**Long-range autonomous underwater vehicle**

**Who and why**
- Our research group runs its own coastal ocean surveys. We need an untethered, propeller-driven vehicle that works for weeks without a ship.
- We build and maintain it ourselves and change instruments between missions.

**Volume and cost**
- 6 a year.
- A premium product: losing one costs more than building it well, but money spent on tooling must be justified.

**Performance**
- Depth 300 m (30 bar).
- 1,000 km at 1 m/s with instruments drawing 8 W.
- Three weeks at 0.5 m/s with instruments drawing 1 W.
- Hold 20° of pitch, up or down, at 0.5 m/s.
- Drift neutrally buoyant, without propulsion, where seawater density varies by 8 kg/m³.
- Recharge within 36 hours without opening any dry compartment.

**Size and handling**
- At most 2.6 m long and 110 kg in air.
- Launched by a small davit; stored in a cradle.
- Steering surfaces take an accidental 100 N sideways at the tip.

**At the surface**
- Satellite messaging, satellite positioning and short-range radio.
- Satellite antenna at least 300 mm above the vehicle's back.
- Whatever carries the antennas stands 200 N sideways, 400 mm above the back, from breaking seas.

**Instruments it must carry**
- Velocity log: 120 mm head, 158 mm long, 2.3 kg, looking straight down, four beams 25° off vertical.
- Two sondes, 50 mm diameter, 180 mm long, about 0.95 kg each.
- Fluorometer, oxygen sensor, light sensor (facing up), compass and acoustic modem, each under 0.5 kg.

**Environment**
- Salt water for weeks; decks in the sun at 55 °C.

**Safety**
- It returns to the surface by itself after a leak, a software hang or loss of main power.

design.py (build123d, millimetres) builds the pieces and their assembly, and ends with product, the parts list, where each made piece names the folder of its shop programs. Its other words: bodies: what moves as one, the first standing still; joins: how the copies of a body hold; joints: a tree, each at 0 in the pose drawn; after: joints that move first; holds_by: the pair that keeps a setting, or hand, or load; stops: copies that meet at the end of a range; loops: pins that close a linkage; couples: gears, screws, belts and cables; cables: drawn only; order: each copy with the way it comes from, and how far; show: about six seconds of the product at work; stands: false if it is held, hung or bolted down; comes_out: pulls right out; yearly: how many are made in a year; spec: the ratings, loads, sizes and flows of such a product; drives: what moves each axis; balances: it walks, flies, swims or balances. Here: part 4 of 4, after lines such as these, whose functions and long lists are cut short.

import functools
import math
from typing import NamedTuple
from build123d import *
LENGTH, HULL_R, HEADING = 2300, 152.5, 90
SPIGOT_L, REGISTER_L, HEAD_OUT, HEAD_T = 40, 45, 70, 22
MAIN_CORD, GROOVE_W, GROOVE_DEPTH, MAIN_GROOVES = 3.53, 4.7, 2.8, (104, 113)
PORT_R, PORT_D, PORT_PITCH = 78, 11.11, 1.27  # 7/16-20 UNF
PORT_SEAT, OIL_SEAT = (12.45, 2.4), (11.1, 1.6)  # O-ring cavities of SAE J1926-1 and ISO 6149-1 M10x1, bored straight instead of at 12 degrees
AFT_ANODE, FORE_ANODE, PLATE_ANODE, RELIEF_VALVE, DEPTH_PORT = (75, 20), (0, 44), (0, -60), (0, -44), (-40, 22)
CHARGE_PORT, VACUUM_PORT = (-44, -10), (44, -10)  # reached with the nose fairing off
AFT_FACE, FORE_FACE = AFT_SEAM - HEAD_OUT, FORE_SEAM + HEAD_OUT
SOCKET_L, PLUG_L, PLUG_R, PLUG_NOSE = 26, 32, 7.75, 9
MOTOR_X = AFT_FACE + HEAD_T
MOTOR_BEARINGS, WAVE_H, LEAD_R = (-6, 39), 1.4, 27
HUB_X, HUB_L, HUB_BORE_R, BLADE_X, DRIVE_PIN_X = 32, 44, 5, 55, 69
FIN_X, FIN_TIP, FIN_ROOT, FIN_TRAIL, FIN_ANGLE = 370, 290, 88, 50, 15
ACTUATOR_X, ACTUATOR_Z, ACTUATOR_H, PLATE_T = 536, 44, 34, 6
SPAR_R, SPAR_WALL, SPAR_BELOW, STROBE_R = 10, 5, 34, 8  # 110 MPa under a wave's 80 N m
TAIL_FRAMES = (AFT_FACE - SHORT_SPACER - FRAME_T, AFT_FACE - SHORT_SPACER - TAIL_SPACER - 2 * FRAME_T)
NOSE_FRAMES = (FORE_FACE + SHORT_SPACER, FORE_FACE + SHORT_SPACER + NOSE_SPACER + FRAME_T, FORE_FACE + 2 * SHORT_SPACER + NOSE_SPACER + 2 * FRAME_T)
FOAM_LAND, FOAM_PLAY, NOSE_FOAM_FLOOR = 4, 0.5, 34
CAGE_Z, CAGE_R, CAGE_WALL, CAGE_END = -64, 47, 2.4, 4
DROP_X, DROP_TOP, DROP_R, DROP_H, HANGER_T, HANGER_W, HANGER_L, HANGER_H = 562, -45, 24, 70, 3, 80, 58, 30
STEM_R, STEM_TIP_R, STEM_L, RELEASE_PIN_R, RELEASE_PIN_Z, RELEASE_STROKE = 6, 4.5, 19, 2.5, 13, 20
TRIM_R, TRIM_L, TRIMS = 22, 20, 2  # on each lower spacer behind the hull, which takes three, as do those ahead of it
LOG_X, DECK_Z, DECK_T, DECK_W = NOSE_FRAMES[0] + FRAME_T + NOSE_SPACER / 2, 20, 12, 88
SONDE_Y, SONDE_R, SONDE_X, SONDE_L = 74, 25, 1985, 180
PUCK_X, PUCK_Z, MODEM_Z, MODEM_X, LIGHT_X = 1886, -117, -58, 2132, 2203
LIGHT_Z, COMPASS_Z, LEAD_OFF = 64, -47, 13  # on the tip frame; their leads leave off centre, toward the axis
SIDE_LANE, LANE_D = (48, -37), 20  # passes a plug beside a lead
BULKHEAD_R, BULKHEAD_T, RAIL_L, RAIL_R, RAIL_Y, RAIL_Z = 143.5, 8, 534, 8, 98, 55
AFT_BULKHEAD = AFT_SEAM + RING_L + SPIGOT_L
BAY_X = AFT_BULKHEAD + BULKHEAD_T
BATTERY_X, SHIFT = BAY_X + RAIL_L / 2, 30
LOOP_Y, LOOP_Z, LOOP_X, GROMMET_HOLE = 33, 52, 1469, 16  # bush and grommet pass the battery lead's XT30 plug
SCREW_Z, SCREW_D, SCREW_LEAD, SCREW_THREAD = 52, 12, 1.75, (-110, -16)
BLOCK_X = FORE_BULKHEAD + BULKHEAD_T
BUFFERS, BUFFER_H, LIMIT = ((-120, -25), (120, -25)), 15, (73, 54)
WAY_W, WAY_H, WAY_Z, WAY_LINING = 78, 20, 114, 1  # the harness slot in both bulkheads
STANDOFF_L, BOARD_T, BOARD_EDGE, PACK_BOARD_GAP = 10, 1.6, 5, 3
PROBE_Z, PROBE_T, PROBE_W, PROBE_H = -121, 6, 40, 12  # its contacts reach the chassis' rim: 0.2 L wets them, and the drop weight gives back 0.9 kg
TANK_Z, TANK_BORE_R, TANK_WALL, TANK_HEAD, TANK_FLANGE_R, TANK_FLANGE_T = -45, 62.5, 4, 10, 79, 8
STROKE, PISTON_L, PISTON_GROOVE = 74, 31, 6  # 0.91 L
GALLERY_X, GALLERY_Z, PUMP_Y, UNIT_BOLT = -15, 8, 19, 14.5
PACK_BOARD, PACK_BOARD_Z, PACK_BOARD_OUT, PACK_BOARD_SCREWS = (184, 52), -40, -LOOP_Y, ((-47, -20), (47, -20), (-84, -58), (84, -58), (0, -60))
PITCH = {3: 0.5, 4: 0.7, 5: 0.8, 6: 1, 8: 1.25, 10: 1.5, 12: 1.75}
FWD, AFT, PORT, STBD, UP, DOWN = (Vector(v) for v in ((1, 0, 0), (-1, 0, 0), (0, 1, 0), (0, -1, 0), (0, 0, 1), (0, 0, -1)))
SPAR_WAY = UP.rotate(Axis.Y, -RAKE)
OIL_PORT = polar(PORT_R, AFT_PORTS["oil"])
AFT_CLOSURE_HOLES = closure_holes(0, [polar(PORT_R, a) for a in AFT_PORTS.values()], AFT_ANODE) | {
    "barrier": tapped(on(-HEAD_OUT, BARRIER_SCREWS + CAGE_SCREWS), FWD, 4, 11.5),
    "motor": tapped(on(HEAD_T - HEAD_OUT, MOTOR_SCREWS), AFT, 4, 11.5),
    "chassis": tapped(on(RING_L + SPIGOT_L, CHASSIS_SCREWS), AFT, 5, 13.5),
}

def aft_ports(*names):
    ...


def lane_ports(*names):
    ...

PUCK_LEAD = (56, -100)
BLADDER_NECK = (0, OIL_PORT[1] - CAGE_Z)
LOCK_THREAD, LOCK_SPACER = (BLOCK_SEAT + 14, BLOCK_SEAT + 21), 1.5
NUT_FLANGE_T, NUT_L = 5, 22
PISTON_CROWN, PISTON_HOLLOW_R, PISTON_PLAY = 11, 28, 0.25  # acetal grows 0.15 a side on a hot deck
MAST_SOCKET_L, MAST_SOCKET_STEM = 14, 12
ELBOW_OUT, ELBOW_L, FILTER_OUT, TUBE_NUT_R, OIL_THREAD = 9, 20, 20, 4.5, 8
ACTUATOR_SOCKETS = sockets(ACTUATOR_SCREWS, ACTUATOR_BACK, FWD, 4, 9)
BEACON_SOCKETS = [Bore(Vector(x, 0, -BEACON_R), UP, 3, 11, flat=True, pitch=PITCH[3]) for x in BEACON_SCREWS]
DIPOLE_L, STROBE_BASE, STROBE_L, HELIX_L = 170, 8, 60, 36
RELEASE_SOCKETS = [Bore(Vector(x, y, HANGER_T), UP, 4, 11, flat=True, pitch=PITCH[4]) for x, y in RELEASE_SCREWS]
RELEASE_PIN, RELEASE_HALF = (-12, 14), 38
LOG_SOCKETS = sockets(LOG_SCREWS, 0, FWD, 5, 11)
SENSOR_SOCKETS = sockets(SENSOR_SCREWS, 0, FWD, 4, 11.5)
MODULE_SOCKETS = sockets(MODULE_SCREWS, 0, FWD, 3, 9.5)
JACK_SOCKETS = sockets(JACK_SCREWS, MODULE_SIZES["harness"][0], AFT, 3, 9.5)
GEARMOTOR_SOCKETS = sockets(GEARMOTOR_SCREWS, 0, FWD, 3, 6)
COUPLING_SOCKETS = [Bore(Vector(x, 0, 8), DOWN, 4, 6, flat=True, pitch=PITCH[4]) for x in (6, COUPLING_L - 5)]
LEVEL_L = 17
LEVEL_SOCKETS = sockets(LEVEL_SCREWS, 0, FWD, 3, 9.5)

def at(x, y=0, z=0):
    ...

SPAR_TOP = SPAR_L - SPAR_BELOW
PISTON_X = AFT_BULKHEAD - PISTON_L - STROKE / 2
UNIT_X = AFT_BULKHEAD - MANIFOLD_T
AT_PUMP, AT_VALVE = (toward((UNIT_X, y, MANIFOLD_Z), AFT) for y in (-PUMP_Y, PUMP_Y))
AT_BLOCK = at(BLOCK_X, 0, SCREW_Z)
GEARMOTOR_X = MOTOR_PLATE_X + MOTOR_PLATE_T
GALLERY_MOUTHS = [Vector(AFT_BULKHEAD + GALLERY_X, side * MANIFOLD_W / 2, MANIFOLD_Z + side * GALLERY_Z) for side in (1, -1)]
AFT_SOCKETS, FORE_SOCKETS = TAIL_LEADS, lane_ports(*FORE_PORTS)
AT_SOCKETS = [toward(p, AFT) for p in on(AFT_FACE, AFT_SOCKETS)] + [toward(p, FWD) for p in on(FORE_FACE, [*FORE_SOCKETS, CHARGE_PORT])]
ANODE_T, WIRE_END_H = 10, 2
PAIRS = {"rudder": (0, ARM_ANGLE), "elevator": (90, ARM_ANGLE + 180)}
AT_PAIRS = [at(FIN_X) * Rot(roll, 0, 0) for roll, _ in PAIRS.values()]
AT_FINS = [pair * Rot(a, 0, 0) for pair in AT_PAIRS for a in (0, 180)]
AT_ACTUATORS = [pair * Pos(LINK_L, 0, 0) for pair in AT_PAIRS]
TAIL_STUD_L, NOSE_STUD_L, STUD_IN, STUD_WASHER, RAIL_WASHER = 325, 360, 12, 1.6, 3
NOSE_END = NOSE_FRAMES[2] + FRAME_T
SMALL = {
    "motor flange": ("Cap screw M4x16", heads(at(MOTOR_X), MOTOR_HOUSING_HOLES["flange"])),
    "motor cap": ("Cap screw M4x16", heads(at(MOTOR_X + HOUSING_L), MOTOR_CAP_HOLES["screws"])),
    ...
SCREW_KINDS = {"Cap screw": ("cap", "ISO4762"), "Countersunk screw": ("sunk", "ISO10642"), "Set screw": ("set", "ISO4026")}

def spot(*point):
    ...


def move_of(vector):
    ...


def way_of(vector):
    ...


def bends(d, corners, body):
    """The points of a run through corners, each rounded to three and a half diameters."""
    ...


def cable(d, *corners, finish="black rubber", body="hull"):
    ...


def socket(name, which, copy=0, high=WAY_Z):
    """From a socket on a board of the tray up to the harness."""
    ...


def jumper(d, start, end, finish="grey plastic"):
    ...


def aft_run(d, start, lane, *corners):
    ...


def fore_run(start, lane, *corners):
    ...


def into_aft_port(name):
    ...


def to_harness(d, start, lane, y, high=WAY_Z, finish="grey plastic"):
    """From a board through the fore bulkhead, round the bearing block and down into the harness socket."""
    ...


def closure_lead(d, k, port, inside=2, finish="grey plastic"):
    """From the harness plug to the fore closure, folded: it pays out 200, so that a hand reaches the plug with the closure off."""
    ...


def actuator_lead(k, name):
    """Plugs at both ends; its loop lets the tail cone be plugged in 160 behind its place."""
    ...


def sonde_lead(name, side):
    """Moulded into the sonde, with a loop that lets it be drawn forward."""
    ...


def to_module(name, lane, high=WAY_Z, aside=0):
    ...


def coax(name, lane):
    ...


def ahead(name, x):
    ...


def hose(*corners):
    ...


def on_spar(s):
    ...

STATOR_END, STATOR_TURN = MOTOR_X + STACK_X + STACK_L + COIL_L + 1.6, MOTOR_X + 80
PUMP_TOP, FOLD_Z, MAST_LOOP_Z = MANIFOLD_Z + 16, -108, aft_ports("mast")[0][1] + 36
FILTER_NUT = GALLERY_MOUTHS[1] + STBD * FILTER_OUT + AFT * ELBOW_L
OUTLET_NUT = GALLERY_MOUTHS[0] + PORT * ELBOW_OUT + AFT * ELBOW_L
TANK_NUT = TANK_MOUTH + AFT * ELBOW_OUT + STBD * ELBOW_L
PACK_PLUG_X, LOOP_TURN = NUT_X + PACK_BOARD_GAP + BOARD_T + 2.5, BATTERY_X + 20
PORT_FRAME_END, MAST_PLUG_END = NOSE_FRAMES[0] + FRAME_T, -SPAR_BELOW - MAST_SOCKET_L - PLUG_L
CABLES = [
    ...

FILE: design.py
    {"d": 5, "finish": "red plastic", "through": [
        *bends(5, [(PACK_PLUG_X, -LOOP_Y, PACK_BOARD_Z + PACK_BOARD[1] / 2), (PACK_PLUG_X + 4, -LOOP_Y, LOOP_Z), (LOOP_TURN, -LOOP_Y, LOOP_Z)], "battery"),
        *bends(5, [(LOOP_TURN, LOOP_Y, LOOP_Z), (LOOP_X, LOOP_Y, LOOP_Z), (LOOP_X, LOOP_Y, WAY_Z), *socket("power", "battery")[::-1]], "hull")]},
    jumper(4, ("power", "propeller", 0), ("brushless", "supply", 0), "red plastic"),
    jumper(4, ("power", "pump", 0), ("brushless", "supply", 1), "red plastic"),
    jumper(4, ("emergency", "pump", 0), ("brushless", "reserve", 1), "red plastic"),
    jumper(4, ("power", "actuator", 0), ("actuator", "supply", 0), "red plastic"),
    jumper(4, ("power", "main", 0), ("main", "power", 0), "red plastic"),
    jumper(3, ("main", "propeller", 0), ("brushless", "control", 0)),
    jumper(3, ("main", "pump", 0), ("brushless", "control", 1)),
    jumper(3, ("main", "actuator", 0), ("actuator", "control", 0)),
    jumper(3, ("main", "emergency", 0), ("emergency", "control", 0)),
    aft_run(4, socket("brushless", "motor", 0), 12, (STATOR_TURN, 12, WAY_Z), (STATOR_TURN, 1.7, LEAD_R), (STATOR_END, 1.7, LEAD_R)),
    aft_run(3, socket("brushless", "hall", 0), 6, (STATOR_TURN, 6, WAY_Z), (STATOR_TURN, -2.1, LEAD_R), (STATOR_END, -2.1, LEAD_R)),
    aft_run(4, socket("brushless", "motor", 1), -12, (UNIT_X - 60, -12, WAY_Z), (UNIT_X - 60, -PUMP_Y, PUMP_TOP)),
    aft_run(3, socket("brushless", "hall", 1), -6, (UNIT_X - 78, -6, WAY_Z), (UNIT_X - 78, -PUMP_Y, PUMP_TOP)),
    aft_run(3, socket("actuator", "valve"), PUMP_Y, (UNIT_X - 38, PUMP_Y, WAY_Z), (UNIT_X - 38, PUMP_Y, PUMP_TOP - 2)),
    aft_run(4, socket("actuator", "rudder"), 24, (MOTOR_X + 44, 24, WAY_Z), *into_aft_port("rudder")),
    aft_run(3, socket("main", "strobe"), -24, (MOTOR_X + 44, -24, WAY_Z), *into_aft_port("mast")),
    aft_run(4, socket("actuator", "elevator"), -31, (UNIT_X - 20, -31, WAY_Z), (STATOR_TURN, -75, 70), *into_aft_port("elevator")),
    aft_run(3, socket("emergency", "burn wire"), 29, (UNIT_X - 25, 29, WAY_Z), (STATOR_TURN, 80, 66), *into_aft_port("burn wire")),
    aft_run(3, socket("actuator", "aft limit"), 35, (UNIT_X - 6, 35, WAY_Z), (UNIT_X - 6, *LIMIT), (AFT_BULKHEAD - 14, *LIMIT)),
    cable(3, *socket("actuator", "level"), (BAY_X + 6, -70, WAY_Z), (BAY_X + 6, -70, 20), (BAY_X + 6, 0, TANK_Z), (AFT_BULKHEAD, 0, TANK_Z), finish="grey plastic"),
    cable(3, *socket("emergency", "aft leak"), (BAY_X + 6, -76, WAY_Z), (BAY_X + 6, -76, -95), (BAY_X + 3, -40, PROBE_Z), (BAY_X + 3, -PROBE_W / 2, PROBE_Z), finish="grey plastic"),
    *(to_harness(3, socket("main", name), lane, y) for name, lane, y in (
        ("log", 5, 31), ("modem", 10, 35), ("nitrate", 15, 39), ("fluorometer", 20, 43), ("compass", 35, 47), ("light", -5, -31), ("depth", -10, -35), ("CTD", -15, -39), ("oxygen", -20, -47))),
    to_harness(4, socket("power", "charge", high=WAY_Z - 5), -17, -43, WAY_Z - 5, "red plastic"),
    *(closure_lead(3, k, lane_ports(name)[0]) for name, k in (("compass", 1), ("log", 2), ("fluorometer", 3), ("nitrate", 4), ("modem", 0), ("light", -1), ("oxygen", -4), ("CTD", -5))),
    closure_lead(3, -2, DEPTH_PORT, 46),
    closure_lead(4, -3, CHARGE_PORT, finish="red plastic"),
    fore_run(socket("main", "radio"), 25, *to_module("radio", 25, aside=-2)),
    fore_run(socket("main", "satellite"), -25, *to_module("satellite", -25, aside=-2)),
    fore_run(socket("emergency", "reserve"), -30, (BLOCK_X + 42, -30, WAY_Z), (BLOCK_X + 62, -56, 62), (BLOCK_X + 62, -56, -78), (BLOCK_X + 62, 0, -78), (BLOCK_X + 45, 0, -78)),
    fore_run(
        socket("emergency", "fore leak"), -35, (BLOCK_X + 22, -35, WAY_Z), (BLOCK_X + 28, -52, 60), (BLOCK_X + 28, -52, -85), (BLOCK_X + 3, -42, PROBE_Z), (BLOCK_X + 3, -PROBE_W / 2, PROBE_Z)),
    fore_run(socket("actuator", "fore limit"), 30, (BLOCK_X + 30, 30, WAY_Z), (BLOCK_X + 30, *LIMIT), (BLOCK_X + 14, *LIMIT)),
    fore_run(socket("actuator", "shifter"), 0, (GEARMOTOR_X + 81, 0, WAY_Z), (GEARMOTOR_X + 81, 0, SCREW_Z + 12)),
    coax("radio", 18),
    coax("satellite", -18),
    # The mast's jumper is drawn up through the spar's hole on a cord as the fairing goes on; its loop lets the plug come 120 out.
    cable(
        5, *ahead("mast", TAIL_FRAMES[0] + 9), (TAIL_FRAMES[0] + 9, -20, MAST_LOOP_Z), (AFT_FACE - 12, -20, MAST_LOOP_Z), (AFT_FACE - 12, 22, 100),
        on_spar(MAST_PLUG_END - 28), on_spar(MAST_PLUG_END)),
    cable(5, on_spar(MAST_SOCKET_STEM - SPAR_BELOW), on_spar(SPAR_TOP - DIPOLE_L)),
    *(actuator_lead(k, name) for k, name in enumerate(PAIRS)),
    cable(4, *ahead("burn wire", DROP_X), (DROP_X, RELEASE_HALF + 12, DROP_TOP + RELEASE_PIN_Z), (DROP_X, RELEASE_HALF, DROP_TOP + RELEASE_PIN_Z)),
    cable(4, *ahead("log", PORT_FRAME_END + 15), (LOG_X - 28, 0, 75), (LOG_X, 0, 75), (LOG_X, 0, DECK_Z + 24)),
    cable(4, *ahead("light", PORT_FRAME_END + 15), (LOG_X - 20, -9, 52), (LOG_X + 30, -9, 52), (NOSE_FRAMES[1] - 12, 0, LIGHT_Z - LEAD_OFF), (NOSE_END, 0, LIGHT_Z - LEAD_OFF)),
    sonde_lead("nitrate", 1),
    sonde_lead("CTD", -1),
    cable(6, *((SONDE_X + SONDE_L - 20, side * (SONDE_Y - 22), 12) for side in (-1, 1)), finish="white plastic"),  # seawater, from the CTD's pump
    cable(4, *ahead("fluorometer", PORT_FRAME_END + 18), (PORT_FRAME_END + 18, 82, -62), (PORT_FRAME_END + 18, *PUCK_LEAD), (PUCK_X, *PUCK_LEAD), (PUCK_X, 25, PUCK_Z + 12)),
    cable(4, *ahead("modem", PORT_FRAME_END + 1), *((x, -SIDE_LANE[0], SIDE_LANE[1] - 3) for x in (PORT_FRAME_END + 28, MODEM_X)), (MODEM_X, -25, MODEM_Z + 6)),
    cable(4, *ahead("oxygen", PORT_FRAME_END + 3), *((x, -SIDE_LANE[0], SIDE_LANE[1] + 3) for x in (PORT_FRAME_END + 33, MODEM_X - 14)), (NOSE_FRAMES[2] - 12, 0, 0), (NOSE_END, 0, 0)),
    cable(4, *ahead("compass", PORT_FRAME_END + 1), *((x, *SIDE_LANE) for x in (PORT_FRAME_END + 28, MODEM_X - 14)), *((x, 0, COMPASS_Z + LEAD_OFF) for x in (NOSE_FRAMES[2] - 12, NOSE_END))),
    {"d": 0.6, "finish": "stainless steel", "through": [
        ["hull", spot(AFT_BULKHEAD - LEVEL_L, 0, TANK_Z), way_of(AFT)], ["piston", spot(PISTON_X + PISTON_CROWN + WIRE_END_H, 0, TANK_Z), way_of(AFT)]]},
    hose(TANK_NUT, TANK_NUT + STBD * 32, (TANK_NUT.X + 12, -92, -5), FILTER_NUT + AFT * 34, FILTER_NUT),
    # Made up on the union first; its bow lets the other nut be tightened with the engine 100 out of the closure.
    hose(
        OUTLET_NUT, OUTLET_NUT + AFT * 45, (OUTLET_NUT.X - 45, 104, 30), (OUTLET_NUT.X + 10, 110, 5), (OUTLET_NUT.X + 10, 100, -50), (MOTOR_X + 42, 76, -70), (MOTOR_X + 42, *OIL_PORT),
        (MOTOR_X + 16, *OIL_PORT)),
    hose((AFT_FACE - 20, *OIL_PORT), (TAIL_FRAMES[0] - CAGE_END + 42, *OIL_PORT)),
]


# ================================================================ names and order of assembly
def copies(piece, *numbers):
    return [f"{piece}-{n}" for n in numbers or (1,)]


def named(key):
    """The copies that do one job of SMALL."""
    piece, places = SMALL[key]
    before = sum(len(p) for k, (name, p) in SMALL.items() if name == piece and list(SMALL).index(k) < list(SMALL).index(key))
    return copies(piece, *range(before + 1, before + len(places) + 1))


def z_way(place):
    return Plane(at(0).inverse() * place).z_dir


def put(names, way=None, travel=0):
    """names: copies, or one piece that has a single copy, or "@group"."""
    names = [names if names[0] == "@" or names[-2] == "-" else f"{names}-1"] if isinstance(names, str) else names
    return {"put": names, "from": way_of(way), "travel": travel} if way else {"put": names}


def fit(key, travel=40, which=slice(None)):
    """Steps that bring small parts in along their own axes."""
    steps = {}
    for name, place in list(zip(named(key), SMALL[key][1]))[which]:
        steps.setdefault(tuple(way_of(z_way(place))), []).append(name)
    return [{"put": names, "from": list(way), "travel": travel} for way, names in steps.items()]


def group(name, *steps):
    return {"group": name, "steps": list(steps)}


def rings(name, number):
    return [f"{name} outer-{number}", f"{name} inner-{number}"]


def one(k):
    return slice(k, k + 1)


def mate(name, *moves):
    """A plug on its lead: it leaves by these moves, the first of which backs it off its socket."""
    return {"put": [name], "path": [move_of(move) for move in moves]}


def fin_steps(pair):
    """Bushes, yoke with its link, stocks and fins of one pair go into the tail cone."""
    sides = [(k, z_way(AT_FINS[k])) for k in (2 * pair, 2 * pair + 1)]
    return [
        *(put(f"Stock bush-{k + 1}", way, 40) for k, way in sides),
        group(f"yoke {pair}", put(f"Yoke-{pair + 1}"), put(f"Link-{pair + 1}", sides[0][1], 20), *fit("yoke pivots", 20, one(pair))),
        put(f"@yoke {pair}", FWD, 220),
        *(put(f"Fin stock-{k + 1}", way, 120) for k, way in sides),
        *fit("yoke screws", 200, slice(2 * pair, 2 * pair + 2)),
        *(step for k, way in sides for step in (put(f"Fin-{k + 1}", way, 90), *fit("fin pins", 30, one(k)))),
    ]


CHARGE_NUMBER = len(AT_SOCKETS)
AFT_NUMBERS, FORE_NUMBERS = range(1, len(AFT_SOCKETS) + 1), range(len(AFT_SOCKETS) + 1, CHARGE_NUMBER)
UNPLUG = PLUG_NOSE + 2
AFT_PLUG_STEPS = [mate(name, AFT * UNPLUG, Vector(0, *port) * 1.4) for name, port in zip(["Mast plug-1", *copies("Wet plug", *AFT_NUMBERS)], aft_ports("mast") + AFT_SOCKETS)]
FORE_PLUG_STEPS = [  # the two under the foam come first
    mate(f"Wet plug-{k}", FWD * UNPLUG, *([DOWN * 61] if z > NOSE_FOAM_FLOOR else []), PORT * math.copysign(150, y)) for k, (y, z) in zip(FORE_NUMBERS, FORE_SOCKETS)]

ORDER = [
    put("Aft closure"), put(named("aft seals")[:1], FWD, 40), put(named("aft seals")[1:], FWD, 40),
    group(
        "motor", put("Motor housing"), put("Stator", FWD, 60), *fit("wave washer", 70),
        group("rotor", put("Motor shaft"), put("Rotor", FWD, 50), put(rings("Motor bearing", 1), AFT, 80), put(rings("Motor bearing", 2), FWD, 20)),
        put("@rotor", FWD, 120), put("Motor cap", FWD, 30), *fit("motor cap"),
        group("dry rotor", put("Dry hub"), put("Inner magnets", AFT, 40)), put("@dry rotor", AFT, 50), *fit("dry hub")),
    put("@motor", FWD, 260), *fit("motor flange", 200),
    group("barrier", put("Barrier"), *fit("barrier seal", 20)), put("@barrier", AFT, 70), *fit("barrier", 70),
    put(["Mast connector-1", *copies("Bulkhead connector", *AFT_NUMBERS)], AFT, 80), put(["Oil union-1", "Anode-1"], AFT, 100), *fit("aft anode", 70),
    group(
        "buoyancy engine", put("Aft bulkhead"), put("Harness grommet-1", FWD, 20), put("Level sensor", AFT, 30), *fit("level"),
        group("reservoir", put("Reservoir"), group("piston", put("Piston"), put(named("piston seal"), AFT, 20), put("Wire end", FWD, 30)), put("@piston", FWD, 90), put("Hose elbow-2", AFT, 20)),
        put("@reservoir", AFT, 40), *fit("reservoir", 130),
        group(
            "manifold", put("Manifold"), put("Check valve", AFT, 20), *fit("port seals", 10), put(["Pump case-1", "Pump rotor-1"], AFT, 20), put("Return valve", AFT, 20),
            *fit("pump and valve", 110), put("Hose elbow-1", PORT, 20), put("Oil filter", STBD, 20)),
        put("@manifold", AFT, 160), *fit("manifold"), put(copies("Fill plug", 1, 2), FWD, 30), put("Limit switch-1", AFT, 150), put(copies("Buffer", 1, 2), FWD, 30),
        put("Leak probe-1", FWD, 20), *fit("aft probe"),
        put(copies("Rail", 1, 2), FWD, 30), *fit("aft rail washers", 140), *fit("aft rails", 150)),
    put("@buoyancy engine", FWD, 160), *fit("chassis"),
    group(
        "battery", put("End plate-2"), put(copies("Rail bush", 3, 4), AFT, 20), put(copies("Tie rod", 1, 2, 3, 4), FWD, 20), *fit("aft ties"),
        put(copies("Battery pack", 1, 2, 3, 4, 5), FWD, 450), put("End plate-1", FWD, 20), put([*copies("Rail bush", 1, 2), "Cable bush-1"], FWD, 20), *fit("fore ties"),
        put("Lead nut", FWD, 40), *fit("lead nut"), *fit("pack board spacers", 20), put("Pack board", FWD, 20), *fit("pack board")),
    put("@battery", FWD, 540),
    group(
        "fore bulkhead", put("Fore bulkhead"), put("Harness grommet-2", FWD, 20), put(copies("Buffer", 3, 4), AFT, 30), put(["Limit switch-2", "Leak probe-2"], FWD, 40), *fit("fore probe"),
        put(["Satellite modem-1", "Radio modem-1", "Harness socket-1", "Reserve battery-1"], FWD, 30), *fit("modules"), put(copies("Runner", 1, 2, 3, 4), FWD, 50), *fit("runners")),
    put("@fore bulkhead", FWD, 40), *fit("fore rail washers", 60), *fit("fore rails", 70),
    group(
        "lead screw", put("Bearing block"), put(rings("Screw bearing", 1), FWD, 30), put(rings("Screw bearing", 2), FWD, 30), *fit("block clip", 20),
        put("Lead screw", AFT, 60), *fit("shim", 30), *fit("lock nut", 30), put("Shaft coupling", FWD, 30), *fit("coupling", 40, one(0))),
    put("@lead screw", FWD, 170), *fit("motor posts", 50),
    group("gearmotor", put(["Gearmotor case-1", "Gearmotor shaft-1"]), put("Motor plate", AFT, 30), *fit("gearmotor")),
    put("@gearmotor", FWD, 30), *fit("motor plate", 160), *fit("coupling", 110, one(1)),
    group("tray", put("Tray"), put(named("standoffs"), DOWN, 20), put("Grommet", UP, 30)),
    put("@tray", PORT, 260), *fit("tray", 14),
    put(["Brushless driver-1", "Brushless driver-2", "Actuator driver-1", "Emergency board-1", "Power board-1", "Main board-1"], UP, 80), *fit("boards", 80),
    put("Hull tube", FWD, 760), *fit("tube aft"),
    put("Harness plug", FWD, 140), *fit("harness plug", 140),  # with the fore closure held on its leads ahead of the tube
    group(
        "fore closure", put("Fore closure"), put(named("fore seals")[:1], AFT, 40), put(named("fore seals")[1:], AFT, 40), put("Depth sensor", AFT, 220),
        put(copies("Bulkhead connector", *FORE_NUMBERS, CHARGE_NUMBER), FWD, 60), put(["Vacuum plug-1", "Relief valve-1", "Lifting eye-1", "Anode-2"], FWD, 60), *fit("fore anode", 60)),
    put("@fore closure", FWD, 160), *fit("tube fore"),
    group(
        "wet shaft", put("Wet rotor"), put("Keeper", FWD, 40), put("Outer magnets", FWD, 40),
        group("cage", put("Coupling cage"), put(rings("Wet bearing", 1), AFT, 20), *fit("wet clips", 20, one(0))), put("@cage", AFT, 100), *fit("thrust clip", 20),
        put("Drive shaft", AFT, 40), put("Mid journal", AFT, 520), put("Aft journal", AFT, 40)),
    put("@wet shaft", AFT, 80), *fit("cage", 100),
    *fit("tail studs", 100), put(copies("Short spacer", 1, 2, 3, 4), AFT, 330),
    *(put(copies("Trim weight", *range(k, 2 * TRIMS + 1, 2)), way, 120) for k, way in ((1, PORT), (2, STBD))), *fit("trim", 130),
    group("bladder", put("Mast frame"), put("Bladder cage", AFT, 20), put("Bladder", AFT, 250), *fit("bladder")),
    put("@bladder", AFT, 830), put(copies("Tail spacer", 1, 2, 3, 4), AFT, 250),
    put("Fore tail foam", AFT, 820), put("Mid tail foam", AFT, 750), put("Aft tail foam", AFT, 680),
    group(
        "bearing frame", put("Bearing frame"), put("Bearing carrier", AFT, 30), *fit("carrier"), put(rings("Wet bearing", 2), AFT, 30), *fit("wet clips", 30, one(1)),
        group("release", put("Hanger"), put(["Release case-1", "Release pin-1"], UP, 20), *fit("release")), put("@release", AFT, 40), *fit("hanger", 80)),
    put("@bearing frame", AFT, 620), *fit("tail washers", 80), *fit("tail nuts", 80), *AFT_PLUG_STEPS,
    group("tail fairing", put("Tail fairing"), put("Tail ring", FWD, 520)), put("@tail fairing", AFT, 980), *fit("tail fairing"),
    group(
        "tail cone", put("Tail cone"), *fin_steps(1), *fin_steps(0),
        group(
            "actuators", put("Actuator plate"),
            *(step for k, place in enumerate(AT_PAIRS) for step in (
                group(f"actuator {k}", put([f"Actuator case-{k + 1}", f"Actuator output-{k + 1}"]), put(f"Crank-{k + 1}", -z_way(place), 20), *fit("cranks", 30, one(k))),
                put(f"@actuator {k}", FWD, 140))),
            *fit("actuators"), put("Anode-3", FWD, 100), *fit("plate anode", 100)),
        put("@actuators", FWD, 110), *fit("actuator plate", 130), *fit("crank pivots", 90),
        *(put(copies("Wet plug", CHARGE_NUMBER + k), PORT.rotate(Axis.X, 90 * k), 70) for k in range(2))),
    put("@tail cone", AFT, 600), *fit("tail cone", 50), put(rings("Wet bearing", 3), AFT, 80), *fit("wet clips", 80, one(2)),
    group("propeller", put("Hub"), put("Blade-1", UP, 30), put("Blade-2", DOWN, 30), *fit("blades")),
    put("@propeller", AFT, 70), *fit("drive pin", 60), put("Spinner", AFT, 30), *fit("spinner"),
    put("Drop weight", DOWN, 110) | {"aside": {"Release pin-1": move_of(PORT * RELEASE_STROKE)}},
    group(
        "mast", put("Mast foot"), put("Mast spar", SPAR_WAY, 70), *fit("mast dowel", 340), *fit("dorsal dowel"), put("Mast blade", SPAR_WAY, 330), put("Radio antenna", SPAR_WAY, 200),
        put("Strobe", SPAR_WAY, 30), put("Mast window", SPAR_WAY, 70), put("Satellite antenna", SPAR_WAY, 20), put("Mast head", SPAR_WAY, 60),
        put("Mast socket", -SPAR_WAY, 30), put("Mast plug-2", -SPAR_WAY, 30)),
    put("@mast", SPAR_WAY, 110), *fit("foot washers", 50), *fit("mast foot", 80),
    group("dorsal fairing", put("Dorsal fairing"), put("Beacon", UP, 30), *fit("beacon")),
    {"put": ["@dorsal fairing"], "path": [move_of(AFT * 12), move_of(UP * 16), move_of(PORT * 260)]}, *fit("dorsal", 70),
    put("Dummy plug", FWD, 40), *fit("nose studs"), put(copies("Short spacer", 5, 6, 7, 8), FWD, 370),
    put("Plug foam", FWD, 370),
    group("port frame", put("Port frame"), put("Fluorometer", AFT, 20), *fit("fluorometer"), put("Deck", FWD, 20), *fit("deck aft"), put("Velocity log", DOWN, 200), *fit("log", 130)),
    put("@port frame", FWD, 360), put(copies("Nose spacer", 1, 2, 3, 4), FWD, 290), put("Aft nose foam", FWD, 290), put("Mid nose foam", FWD, 220),
    group("sonde frame", put("Sonde frame"), put("Acoustic modem", FWD, 20), *fit("modem"), put(copies("Sonde clamp", 1, 2), FWD, 70), *fit("clamp ears", 90)),
    put("@sonde frame", FWD, 140), *fit("deck fore", 130), put(["Nitrate sonde-1", "CTD sonde-1"], FWD, 260), *fit("clamps", 90),
    put(copies("Short spacer", 9, 10, 11, 12), FWD, 120), put("Fore nose foam", FWD, 120),
    group("tip frame", put("Tip frame"), put(["Oxygen sensor-1", "Light sensor-1", "Compass-1"], FWD, 20), *fit("tip sensors")),
    put("@tip frame", FWD, 110), *fit("nose washers", 100), *fit("nose nuts", 100), *FORE_PLUG_STEPS,
    put("Nose fairing", FWD, 520), *fit("nose fairing"),
]


# ================================================================ pieces
ORANGE, RED, YELLOW = "#f4491c plastic", "#d0241a plastic", "#e6b814 paint"
ALUMINIUM, ACETAL, TITANIUM, STAINLESS = "aluminium 6061-T6", "acetal (POM)", "titanium grade 2", "stainless steel 316"
ANODISED, BLACK, WHITE = "anodised aluminium", "black plastic", "white plastic"
GLASS_EPOXY = "phenolic laminate"
URETHANE = "resin"
PEEK = "PPS-GF40"
HARD_FOAM = "foam"  # closed-cell PVC for 300 m, which weighs 0.25 g/cm3


def made(material, finish, *names, **more):
    return {name: {"folder": name.lower().replace(" ", "_"), "material": material, "finish": finish, **more} for name in names}


def bought(name, material, finish, grams, *threads, **more):
    return {"bought": name, "material": material, "finish": finish, "grams": grams, **({"threads": list(threads)} if threads else {}), **more}


def standard(name):
    return {"bought": name, "finish": "stainless steel"}


def seal(size):
    return {"bought": f"ORING {size}", "material": "rubber NBR", "finish": "black rubber"}


def thread(male, d, pitch, start, end):
    return {"male": male, "d": d, "pitch": pitch, "from": list(Vector(start)), "to": list(Vector(end))}


def male(d, pitch, start, end, y=0, z=0):
    return thread(True, d, pitch, (start, y, z), (end, y, z))


def female(holes):
    return [thread(False, h.d, h.pitch, h.at, h.at + h.along * h.depth) for h in holes]


PORT_THREAD, CONNECTOR_THREAD = (male(PORT_D, PORT_PITCH, -PORT_SEAT[1], end) for end in (2 - HEAD_T, -2 - HEAD_T))
OIL_FITTING_THREAD, SENSOR_THREADS, MODULE_THREADS = male(10, 1, -OIL_SEAT[1], -OIL_THREAD), female(SENSOR_SOCKETS), female(MODULE_SOCKETS)
HYBRID, D_SUB = "keyed, two 50 ohm coaxial contacts to 2 GHz and two of 2 A", "43W2, keyed, 41 contacts of 5 A and two of 20 A"
MOTOR = "frameless torque motor 70 x 18, 16 poles, 15 V, 0.4 N m, 0.6 N m at its peak of 5 A, Hall sensors"
ACTUATOR = "sealed subsea rotary actuator 12 V 1 A, 3 N m, self-locking worm 200:1, absolute output sensor, wet-mate socket"
GEARMOTOR = "planetary gear motor 28 mm, 12 V, 60 rpm, 0.6 N m, encoder"
PUMP = "micro piston pump 0.06 mL a turn, 50 bar, with brushless motor 15 V 20 W, Hall sensors and encoder"
WET_BEARING = "ball bearing 15 x 32 x 9, acetal races, glass balls"
GROOVED_PINS = {"3x20": 1.1, "3x28": 1.6, "3x35": 2, "4x16": 1.6}  # grams
BURN_WIRE = "burn wire release with spring-drawn pin 5 mm, 15 V 1 A, 300 N"

PIECES = {
    **made(ALUMINIUM, YELLOW, "Hull tube", inside=ANODISED),
    **made(ALUMINIUM, YELLOW, "Aft closure", "Fore closure", inside=ANODISED, threads=[thread(False, h.tap, h.pitch, h.at, h.at + h.along * h.tap_depth) for h in AFT_CLOSURE_HOLES["studs"]]),
    **made("HDPE", ORANGE, "Tail fairing", "Nose fairing", "Tail cone"),
    **made(URETHANE, RED, "Mast foot", "Mast head"),
    **made(URETHANE, ORANGE, "Dorsal fairing"),
    **made("ASA", RED, "Mast blade"),
    **made("ASA", BLACK, "Bladder cage"),
    **made(URETHANE, "#e2341a plastic", "Fin"),
    **made(URETHANE, "dark grey plastic", "Blade"),
    **made("resin", "clear", "Mast window"),
    **made(GLASS_EPOXY, "#b9c49a plastic", "Mast spar", "Drive shaft", "Short spacer", "Tail spacer", "Nose spacer"),
    **made(PEEK, "#c8b48c plastic", "Barrier"),
    **made(ACETAL, ORANGE, "Hub", "Spinner"),
    **made(ACETAL, WHITE, "Tail ring", "Mast frame", "Bearing frame", "Port frame", "Sonde frame", "Tip frame", "Deck", "Piston", "Runner"),
    **made(ACETAL, BLACK, "Coupling cage", "Bearing carrier", "Sonde clamp"),
    **made(TITANIUM, "titanium", "Wet rotor", "Mid journal", "Aft journal", "Fin stock", "Yoke", "Link", "Crank"),
    **made(STAINLESS, "stainless steel", "Motor shaft", "Rail", "Hanger", "Drop weight", "Trim weight"),
    **made(STAINLESS, "stainless steel", "Lead screw", threads=[male(SCREW_D, SCREW_LEAD, *SCREW_THREAD), male(8, 1, *LOCK_THREAD)]),
    **made("phosphor bronze", "bronze", "Lead nut", threads=[thread(False, SCREW_D, SCREW_LEAD, (NUT_FLANGE_T - NUT_L, 0, 0), (NUT_FLANGE_T, 0, 0))]),
    **made("stainless steel 430", "stainless steel", "Dry hub", "Keeper"),
    **made(ALUMINIUM, ANODISED, "Motor housing", "Motor cap", "Actuator plate", "Aft bulkhead", "Fore bulkhead", "End plate", "Tie rod", "Bearing block", "Motor plate", "Reservoir", "Manifold"),
    **made("aluminium 5052-H32", "aluminium", "Tray"),
    **made(HARD_FOAM, "#e8dcb0 plastic", "Aft tail foam", "Mid tail foam", "Fore tail foam", "Plug foam", "Aft nose foam", "Mid nose foam", "Fore nose foam"),
    **made("FR4", "green", "Pack board", "Power board", "Main board", "Brushless driver", "Actuator driver", "Emergency board"),
    "Stator": bought(MOTOR, "laminated silicon steel and copper", "copper", 300),
    "Rotor": bought(MOTOR, "steel ring with neodymium magnets", "nickel", 115),
    "Inner magnets": bought("ring magnet NdFeB 38.5 x 30 x 15, 8 poles", "neodymium", "nickel", 51),
    "Outer magnets": bought("ring magnet NdFeB 56 x 47.6 x 15, 8 poles, potted in polyurethane", "neodymium", BLACK, 80),
    "Motor bearing outer": {"bought": "BEARING 6001"},
    "Motor bearing inner": {"bought": "BEARING 6001"},
    "Screw bearing outer": {"bought": "BEARING 608"},
    "Screw bearing inner": {"bought": "BEARING 608"},
    "Wet bearing outer": bought(WET_BEARING, "acetal", WHITE, 6),
    "Wet bearing inner": bought(WET_BEARING, "acetal", WHITE, 2),
    "Actuator case": bought(ACTUATOR, "anodised aluminium", "dark grey paint", 380, *female(ACTUATOR_SOCKETS)),
    "Actuator output": bought(ACTUATOR, "titanium", "titanium", 10),
    "Stock bush": bought("plain sleeve bush 12 x 14 x 15, plastic", "acetal", "grey plastic", 1),
    "Rail bush": bought("flanged plain bush 16 x 18 x 12, flange 24, plastic", "filled pa6 with solid lubricant", "dark grey plastic", 1.22),
    "Cable bush": bought("cable bushing for an 18 mm hole, 16 bore, 12 long, flange 24, nylon", "PA6", BLACK, 1),
    "Gearmotor case": bought(GEARMOTOR, "steel", "steel", 190, *female(GEARMOTOR_SOCKETS)),
    "Gearmotor shaft": bought(GEARMOTOR, "steel", "steel", 6),
    "Shaft coupling": bought("set screw shaft coupling 6 x 6, 16 x 25", "aluminium", "aluminium", 11, *female(COUPLING_SOCKETS)),
    "Buffer": bought("polyurethane buffer with stud 15 x 15, M4 x 8, 95 Shore A", "polyurethane rubber", "black rubber", 5, male(4, PITCH[4], 0, -8)),
    "Limit switch": bought("inductive limit switch M8x1 with lock nut, 10 to 30 V, NPN open collector, factor 1: 2 mm range on aluminium", "stainless steel", "stainless steel", 15, male(8, 1, 0, -BULKHEAD_T - BUFFER_H + 1.5)),
    "Leak probe": bought("bilge leak probe, two contacts", "acetal", BLACK, 5),
    "Harness socket": bought(f"surface housing with D-sub socket {D_SUB}", "aluminium", "aluminium", 55, *MODULE_THREADS, *female(JACK_SOCKETS)),
    "Harness plug": bought(f"hood with D-sub plug {D_SUB}", "ABS", "grey plastic", 45),
    "Battery pack": bought("lithium-ion pack 14.4 V 50 Ah, 4S23P 18650, rubber end caps, lead with XT30 plug, with protection, balancer, fuse and thermistor", "lithium-ion cells", "#2a5fb4 plastic", 4450),
    "Reserve battery": bought("primary lithium pack 14.4 V 2.4 Ah, with protection, fuse and thermistor", "lithium cells", "#2a5fb4 plastic", 160, *MODULE_THREADS),
    "Satellite modem": bought("Iridium modem with GPS receiver, 5 V 1.5 A", "aluminium", "aluminium", 70, *MODULE_THREADS),
    "Radio modem": bought("900 MHz radio modem, 9 to 18 V 0.5 A", "aluminium", "aluminium", 75, *MODULE_THREADS),
    "Radio antenna": bought("sleeve dipole antenna 900 MHz with feed-through, potted", "brass", "brass", 30),
    "Strobe": bought("LED strobe module 15 V 1 W with feed-through, potted", "PC", WHITE, 12),
    "Satellite antenna": bought("Iridium and GPS helix antenna, potted", "ceramic", BLACK, 11),
    "Beacon": bought("Argos recovery beacon with whip and its own cell", "epoxy", "#1d241c plastic", 75, *female(BEACON_SOCKETS)),
    "Pump case": bought(PUMP, "stainless steel", "stainless steel", 390),
    "Pump rotor": bought(PUMP, "stainless steel", "stainless steel", 25),
    "Return valve": bought("solenoid valve 2/2, manifold mount, 12 V 3 W, 50 bar, closed at rest", "stainless steel", "dark grey paint", 170),
    "Check valve": bought("check valve insert 5.5 x 8, 50 bar", "stainless steel", "stainless steel", 1),
    "Oil filter": bought("swivel elbow with oil filter 40 um, M10x1 with O-ring, compression nut for 6 mm tube, 100 bar", "aluminium", "aluminium", 20, OIL_FITTING_THREAD),
    "Hose elbow": bought("swivel elbow M10x1 with O-ring, compression nut for 6 mm tube, 100 bar", "brass", "brass", 20, OIL_FITTING_THREAD),

    "Fill plug": bought("screw plug ISO 6149-4 M10x1 with O-ring, hexagon socket", "brass", "brass", 9, OIL_FITTING_THREAD),
    "Level sensor": bought("draw-wire potentiometer 100 mm, 5 V", "ABS", BLACK, 30, *female(LEVEL_SOCKETS)),
    "Wire end": bought("draw-wire end stud M3", "stainless steel", "stainless steel", 0.8, male(3, PITCH[3], 0, -6)),
    "Bladder": bought("accumulator bladder 1 L, nitrile, neck M12x1, with 0.44 L of oil", "rubber NBR", "black rubber", 540, male(12, 1, 0, 28, *BLADDER_NECK)),
    "Oil union": bought("bulkhead union 7/16-20 with O-ring, compression nuts for 6 mm tube, 100 bar", "titanium", "titanium", 16, PORT_THREAD),
    "Vacuum plug": bought("vacuum port 7/16-20 with O-ring and cap", "titanium", "titanium", 20, PORT_THREAD),
    "Relief valve": bought("pressure relief valve 7/16-20 with O-ring, 0.5 bar", "titanium", "titanium", 28, PORT_THREAD),
    "Depth sensor": bought("pressure sensor 7/16-20 with O-ring, 40 bar, 9 to 18 V", "titanium", "titanium", 70, PORT_THREAD),
    "Bulkhead connector": bought("wet-mate bulkhead connector, socket, 7/16-20 with O-ring, keyed, 8 contacts of 5 A", "titanium and neoprene", "dark grey paint", 35, CONNECTOR_THREAD),
    "Wet plug": bought("wet-mate inline connector, plug, keyed, 8 contacts of 5 A", "brass and neoprene", "black rubber", 15),
    "Mast connector": bought(f"hybrid subsea bulkhead connector, socket, 7/16-20 with O-ring, {HYBRID}", "titanium and neoprene", "dark grey paint", 35, CONNECTOR_THREAD),
    "Mast plug": bought(f"hybrid subsea inline connector, plug, {HYBRID}", "brass and neoprene", "black rubber", 15),
    "Mast socket": bought(f"hybrid subsea connector for potting, socket, {HYBRID}", "brass and neoprene", "black rubber", 12),
    "Dummy plug": bought("wet-mate dummy plug, keyed", "neoprene", "black rubber", 12),
    "Anode": bought("zinc anode 24 x 10, hole 6.6", "zinc", "zinc", 30),
    "Lifting eye": bought("eye bolt DIN580 M8, 140 kg, stainless A4", "stainless steel", "stainless steel", 55, male(8, PITCH[8], 0, -13)),  # lifts the bare hull on end; the whole vehicle is lifted in two slings round its tube
    "Release case": bought(BURN_WIRE, "acetal", BLACK, 50, *female(RELEASE_SOCKETS)),
    "Release pin": bought(BURN_WIRE, "titanium", "titanium", 2.3),
    "Velocity log": bought("Doppler velocity log 600 kHz, four beams, 300 m, 9 to 18 V 3 W", "anodised aluminium", "#23405c paint", 2300, *female(LOG_SOCKETS)),
    "CTD sonde": bought("pumped conductivity, temperature and depth sonde with intake tube and moulded lead, 9 to 18 V 0.3 W", "titanium", "titanium", 900),
    "Nitrate sonde": bought("ultraviolet nitrate sonde with flow cell and moulded lead, 9 to 18 V 6 W", "titanium", "dark grey paint", 950),
    "Fluorometer": bought("chlorophyll and backscatter sensor, 9 to 18 V 0.6 W", "acetal", BLACK, 200, *SENSOR_THREADS),
    "Acoustic modem": bought("acoustic modem with transducer 25 kHz, 9 to 18 V 8 W", "polyurethane", "black rubber", 420, *SENSOR_THREADS),
    "Oxygen sensor": bought("oxygen optode, 9 to 18 V 0.1 W", "titanium", "titanium", 180, *SENSOR_THREADS),
    "Compass": bought("sealed subsea compass with tilt sensor, 300 m, 9 to 18 V 0.1 W", "acetal", BLACK, 60, *SENSOR_THREADS),  # 570 from the moving battery's steel and current
    "Light sensor": bought("PAR light sensor, 9 to 18 V 0.1 W", "acetal", BLACK, 70, *SENSOR_THREADS),
    "Grommet": bought("rubber grommet for a 16 mm hole, 16 x 12, 2 mm panel", "rubber", "black rubber", 1.4, flexible=True),
    "Harness grommet": bought("rubber grommet strip for an 8 mm panel, 175 long", "rubber NBR", "black rubber", 2.5),
    **{name: standard(f"{SCREW_KINDS[kind][1]} M{size}") for name, _ in SMALL.values() for kind, _, size in [name.rpartition(" M")] if kind in SCREW_KINDS},
    **{name: standard(f"ISO2338 {name[4:]}") for name, _ in SMALL.values() if name.startswith("Pin ")},
    **{f"Grooved pin {size}": bought(f"grooved pin ISO 8740 {size}, knurled 0.2 over its size, stainless", "stainless steel", "stainless steel", grams) for size, grams in GROOVED_PINS.items()},
    "Shoulder screw": bought("shoulder screw 5 x 4.5, M4, stainless A4", "stainless steel", "stainless steel", 3, thread(True, 4, PITCH[4], (0, 0, 0), (0, 0, -7))),
    "Tail stud": standard(f"ROD M8x{TAIL_STUD_L}"),
    "Nose stud": standard(f"ROD M8x{NOSE_STUD_L}"),
    "Lock nut M8": standard("ISO7040 M8"),
    "Thin nut M8x1": standard("ISO4035 M8x1"),
    "Thin nut M12x1": standard("ISO4035 M12x1"),
    "Washer M5": standard("ISO7089 M5"),
    "Washer M8": standard("ISO7089 M8"),
    "Clinch standoff": standard(f"STANDOFF M3x{STANDOFF_L}"),
    "Heavy washer M6": bought("heavy washer DIN 7349 M6, 17 x 3", "stainless steel", "stainless steel", 4.6),
    "Spacer ring": bought("bearing spacer ring 8 x 12 x 1.5", "stainless steel", "stainless steel", 0.7),
    "Board spacer": bought("nylon spacer 3.2 x 6 x 3", "PA6", WHITE, 0.1),
    "Motor post": bought("aluminium spacer 4.3 x 8 x 30", "aluminium", "aluminium", 3),
    "Wave washer": bought("wave spring washer for bearing 6001, 28 x 23 x 0.3, 40 N, clings in its bore", "spring steel", "bright steel", 0.4, flexible=True),
    "Bore circlip 32": bought("bore circlip DIN 472 32 x 1.2, groove 33.7 x 1.3", "stainless spring steel", "stainless steel", 2.3),
    "Bore circlip 22": bought("bore circlip DIN 472 22 x 1, groove 23 x 1.1", "spring steel", "blackened spring steel", 1),
    "Shaft circlip 15": bought("shaft circlip DIN 471 15 x 1, groove 14.3 x 1.1", "stainless spring steel", "stainless steel", 0.7),
    "Hull O-ring": seal(f"279x{MAIN_CORD}"),  # AS568-276; this and the next two are stretched 2% in their grooves
    "Piston O-ring": seal(f"117.1x{MAIN_CORD}"),  # AS568-247
    "Barrier O-ring": seal("48x2"),
    "Port O-ring": seal("6x1.5"),
}


# ================================================================ bodies, joints and joins
def pair_bodies(k, name):
    two = slice(2 * k, 2 * k + 2)
    return {
        name: [*copies("Fin", 2 * k + 1, 2 * k + 2), *copies("Fin stock", 2 * k + 1, 2 * k + 2), f"Yoke-{k + 1}", named("yoke pivots")[k], *named("yoke screws")[two], *named("fin pins")[two]],
        f"{name} crank": [f"Actuator output-{k + 1}", f"Crank-{k + 1}", named("cranks")[k], named("crank pivots")[k]],
        f"{name} link": [f"Link-{k + 1}"],
    }


def hinge(name, on_body, moves, place, axis, swing=None):
    joint = {"name": name, "type": "hinge", "on": on_body, "moves": moves, "at": [round(v, 3) for v in place.position], "axis": way_of(axis)}
    return joint | ({"range": [-swing, swing]} if swing else {})


def pair_joints(k, name):
    axis = z_way(AT_PAIRS[k])
    return [
        hinge(name, "hull", name, AT_PAIRS[k], axis, FIN_ANGLE),
        hinge(f"{name} actuator", "hull", f"{name} crank", AT_ACTUATORS[k] * Pos(0, 0, ACTUATOR_Z), axis, FIN_ANGLE),
        hinge(f"{name} link", f"{name} crank", f"{name} link", SMALL["crank pivots"][1][k], axis),
    ]


def joined(how, piece, *others):
    return [[piece if piece[-2] == "-" else f"{piece}-1", other, how] for other in others]


LOCKED = {  # thread-locking compound
    "Aft journal-1": named("spinner"), "Dry hub-1": named("dry hub"), "Shaft coupling-1": named("coupling"), "Lead screw-1": named("lock nut"),
    **{f"Crank-{k + 1}": [named("crank pivots")[k]] for k in range(2)}, **{f"Yoke-{k + 1}": [named("yoke pivots")[k]] for k in range(2)},
    **{f"Fin stock-{k + 1}": [name] for k, name in enumerate(named("yoke screws"))}}

JOINS = [
    *joined("glue", "Stator", "Motor housing-1"), *joined("glue", "Motor shaft", "Rotor-1"), *joined("press", "Motor shaft", *copies("Motor bearing inner", 1, 2)),
    *joined("press", "Motor housing", "Wave washer-1"),  # it clings in the bore by its own spring
    *joined("glue", "Dry hub", "Inner magnets-1"), *joined("glue", "Keeper", "Outer magnets-1", "Wet rotor-1"),
    *joined("magnet", "Inner magnets", "Outer magnets-1"),
    *joined("glue", "Drive shaft", "Wet rotor-1", "Mid journal-1", "Aft journal-1"),
    *([f"Bore circlip 32-{k + 1}", seat, "snap"] for k, seat in enumerate(("Coupling cage-1", "Bearing carrier-1", "Tail cone-1"))),
    *joined("snap", "Shaft circlip 15", "Wet rotor-1"), *joined("snap", "Bore circlip 22", "Bearing block-1"),
    *joined("press", "Hub", *named("blades"), *named("drive pin")), *joined("press", "Tail cone", *copies("Stock bush", 1, 2, 3, 4)),
    *([pin, f"Crank-{k + 1}", "press"] for k, pin in enumerate(named("cranks"))),
    *([pin, f"Fin-{k + 1}", "press"] for k, pin in enumerate(named("fin pins"))),
    *joined("glue", "Mast spar", "Mast foot-1", "Mast blade-1", "Radio antenna-1", "Mast socket-1"), *joined("glue", "Strobe", "Mast blade-1", "Mast window-1"),
    *joined("glue", "Mast blade", "Mast foot-1", "Mast window-1"), *joined("glue", "Mast head", "Mast window-1", "Satellite antenna-1"),
    *joined("glue", "Mast foot", *named("mast dowel"), *named("dorsal dowel")),
    *([f"Wet plug-{k}", f"Bulkhead connector-{k}", "press"] for k in range(1, CHARGE_NUMBER)),
    *([f"Wet plug-{CHARGE_NUMBER + k}", f"Actuator case-{k + 1}", "press"] for k in range(2)),
    *joined("press", "Mast connector", "Mast plug-1"), *joined("press", "Mast socket", "Mast plug-2"), *joined("press", "End plate", "Cable bush-1"),
    *joined("press", "Dummy plug", f"Bulkhead connector-{CHARGE_NUMBER}"),
    *joined("clamp", "Sonde clamp-1", "Nitrate sonde-1"), *joined("clamp", "Sonde clamp-2", "CTD sonde-1"),
    *([f"Rail bush-{k + 1}", f"End plate-{k // 2 + 1}", "press"] for k in range(4)),
    *joined("press", "Tray", *named("standoffs")), *joined("glue", "Manifold", "Check valve-1"),
    *(join for piece, locked in LOCKED.items() for join in joined("glue", piece, *locked)),
]

product = {
    "name": "Long-range autonomous underwater vehicle",
    "yearly": 6,
    "pieces": PIECES,
    "bodies": {
        "hull": ["Hull tube-1"],
        "propeller": [
            "Motor shaft-1", "Rotor-1", *copies("Motor bearing inner", 1, 2), "Dry hub-1", "Inner magnets-1", *named("dry hub"), "Outer magnets-1", "Keeper-1", "Wet rotor-1",
            *named("thrust clip"), "Drive shaft-1", "Mid journal-1", "Aft journal-1", *copies("Wet bearing inner", 1, 2, 3), "Hub-1", *copies("Blade", 1, 2), *named("blades"),
            *named("drive pin"), "Spinner-1", *named("spinner")],
        **{body: members for k, name in enumerate(PAIRS) for body, members in pair_bodies(k, name).items()},
        "battery": [
            *copies("End plate", 1, 2), *copies("Rail bush", 1, 2, 3, 4), *copies("Tie rod", 1, 2, 3, 4), *copies("Battery pack", 1, 2, 3, 4, 5), "Pack board-1", "Cable bush-1", "Lead nut-1",
            *(c for key in ("fore ties", "aft ties", "lead nut", "pack board spacers", "pack board") for c in named(key))],
        "lead screw": ["Lead screw-1", *copies("Screw bearing inner", 1, 2), *named("shim"), *named("lock nut"), "Shaft coupling-1", *named("coupling"), "Gearmotor shaft-1"],
        "pump rotor": ["Pump rotor-1"],
        "piston": ["Piston-1", "Wire end-1", *named("piston seal")],
        "release pin": ["Release pin-1"],
        "drop weight": ["Drop weight-1"],
    },
    "joins": JOINS,
    "joints": [
        hinge("propeller", "hull", "propeller", at(BLADE_X), FWD),
        *(joint for k, name in enumerate(PAIRS) for joint in pair_joints(k, name)),
        {"name": "battery", "type": "slide", "on": "hull", "moves": "battery", "at": spot(BATTERY_X, RAIL_Y, RAIL_Z), "axis": way_of(FWD), "range": [-SHIFT, SHIFT]},
        hinge("lead screw", "hull", "lead screw", AT_BLOCK, FWD),
        hinge("pump", "hull", "pump rotor", AT_PUMP, FWD),
        # Oil couples the piston to the pump, at 0.005 mm a turn; the hull's vacuum and the sea send it back through the return valve
        {"name": "buoyancy", "type": "slide", "on": "hull", "moves": "piston", "at": spot(PISTON_X, 0, TANK_Z), "axis": way_of(FWD), "range": [-STROKE / 2, STROKE / 2], "holds_by": "load"},
        # The release's own spring draws the pin once its wire has burnt through.
        {"name": "release", "type": "slide", "on": "hull", "moves": "release pin", "at": spot(DROP_X, 0, DROP_TOP + RELEASE_PIN_Z), "axis": way_of(PORT), "range": [0, RELEASE_STROKE]},
        {"name": "drop weight", "type": "slide", "on": "hull", "moves": "drop weight", "at": spot(DROP_X, 0, DROP_TOP), "axis": way_of(DOWN), "range": [0, 120], "comes_out": True,
         "after": {"release": RELEASE_STROKE}, "holds_by": ["Release pin-1", "Drop weight-1"]},
    ],
    "loops": [{"between": [f"{name} link", name], "at": list(SMALL["yoke pivots"][1][k].position), "axis": way_of(z_way(AT_PAIRS[k]))} for k, name in enumerate(PAIRS)],
    "couples": [{"follows": "battery", "drive": "lead screw", "ratio": -SCREW_LEAD / 360, "between": ["Lead nut-1", "Lead screw-1"]}],
    "stops": [
        {"joint": "buoyancy", "at": -STROKE / 2, "between": ["Piston-1", "Reservoir-1"]},
        {"joint": "buoyancy", "at": STROKE / 2, "between": ["Piston-1", "Aft bulkhead-1"]},
        {"joint": "drop weight", "at": 0, "between": ["Drop weight-1", "Hanger-1"]},
    ],
    "drives": [
        {"joint": "propeller", "by": ["Stator-1", "Rotor-1"], "rated": 0.4, "peak": 0.6, "speed": 1800},
        *({"joint": f"{name} actuator", "by": [f"Actuator case-{k + 1}", f"Actuator output-{k + 1}"], "rated": 3, "peak": 4, "speed": 15} for k, name in enumerate(PAIRS)),
        {"joint": "lead screw", "by": ["Gearmotor case-1", "Gearmotor shaft-1"], "rated": 0.6, "peak": 1, "speed": 360},
        {"joint": "pump", "by": ["Pump case-1", "Pump rotor-1"], "rated": 0.05, "peak": 0.1, "speed": 18000},
    ],
    "balances": True,  # it swims: it floats passively stable, with its centre of mass under its centre of buoyancy
    "stands": False,  # it floats, and lies in a cradle ashore
    # Battery bus, 14.4 V, 10 A: five packs, in parallel, each by its plug and fuse on the pack board; the red loop; main fuse, shunt and main switch on the power board.
    #   The switch latches: a magnet passed over the hull on the port side turns the vehicle on, and on the starboard side off. A battery that is plugged in finds it off.
    # Charge line, 16.8 V, 10 A: from the socket under the dummy plug, by the harness plug, through a 15 A fuse and an ideal diode on the power board, to the battery bus.
    # Motor rail, 14.4 V, 9 A, power board. It is live only while the emergency board holds the stop line low (emergency, main and power board's cables). Fused red jumpers feed
    #   brushless driver 1, 5 A: propeller motor, one cable for its phases and one for its Hall sensors;
    #   actuator driver, 4 A: rudder, elevator and shifter, 1.5 A each, a cable each for motor and sensor; return valve, level sensor, two limit switches.
    # Pump line, 14.4 V, 3 A, power board: brushless driver 2, with phases and Hall sensors likewise. Only the main switch cuts it, so that an abort fills the bladder.
    #   The drivers hang on the main board's RS-485 motor bus, by the grey jumpers. Worms and lead screw lock themselves, so there are no brakes; the hull cools, so no fans.
    # Hotel rail, 14.4 V, 3 A, power board to main board. It feeds the logic rail, 5 V, 2 A (computer at 3.3 V, satellite modem), and eleven switched channels of 1.1 A:
    #   eight nose sensors with the compass, and the depth sensor, on the RS-485 sensor bus by the harness plug; the radio; and the strobe, whose pair joins the two coaxes at the mast connector.
    #   Each socket of either bus has a TVS array beside it on the main board.
    # Reserve rail, 14.4 V, 2 A, reserve battery: emergency board with watchdog, a leak probe at each end of the bilge, and the burn wire, dead until it is fired.
    #   Once the wire has burnt, the rail feeds brushless driver 2, 1.4 A, by a second input; a diode in each input keeps the two supplies apart.
    #   That feed is the driver's order to run the pump for five minutes, which fills the bladder. The beacon has its own cell.
    "cables": CABLES,
    "order": ORDER,
    "show": [
        {"move": {"propeller": 720, "rudder actuator": FIN_ANGLE}, "seconds": 1.2},
        {"move": {"propeller": 1440, "rudder actuator": -FIN_ANGLE, "elevator actuator": FIN_ANGLE, "lead screw": -360 * SHIFT / SCREW_LEAD, "buoyancy": STROKE / 2}, "seconds": 1.6},
        {"move": {"propeller": 2160, "rudder actuator": 0, "elevator actuator": -FIN_ANGLE, "lead screw": 360 * SHIFT / SCREW_LEAD, "pump": 2160, "buoyancy": -STROKE / 2}, "seconds": 1.6},
        {"move": {"propeller": 2880, "elevator actuator": 0, "lead screw": 0}, "seconds": 1},
        {"move": {"release": RELEASE_STROKE}, "seconds": 0.2},
        {"move": {"drop weight": 120}, "seconds": 0.6},
    ],
    "spec": {
        "size": [None, LENGTH, None], "grams": 110000, "volts": 14.4,
        "loads": [{"on": "Lifting eye-1", "newtons": 1100, "way": way_of(FWD)}, {"in": "Manifold-1", "bar": 30}, {"in": "Reservoir-1", "bar": 30}, {"joint": "propeller", "newton_metres": 0.6},
                  {"on": "Fin-1", "newtons": 100, "way": way_of(PORT), "at": spot(FIN_X - 30, 0, FIN_TIP - 5)}],
        "flows": [
            {"of": "oil", "bar": bar, "in": spot(mouth - side * PORT * 9), "out": spot(UNIT_X + 11, y, mouth.Z), "bore": 2}
            for mouth, side, y, bar in zip(GALLERY_MOUTHS, (1, -1), (-PUMP_Y, PUMP_Y), (30, 1))],
    },
}
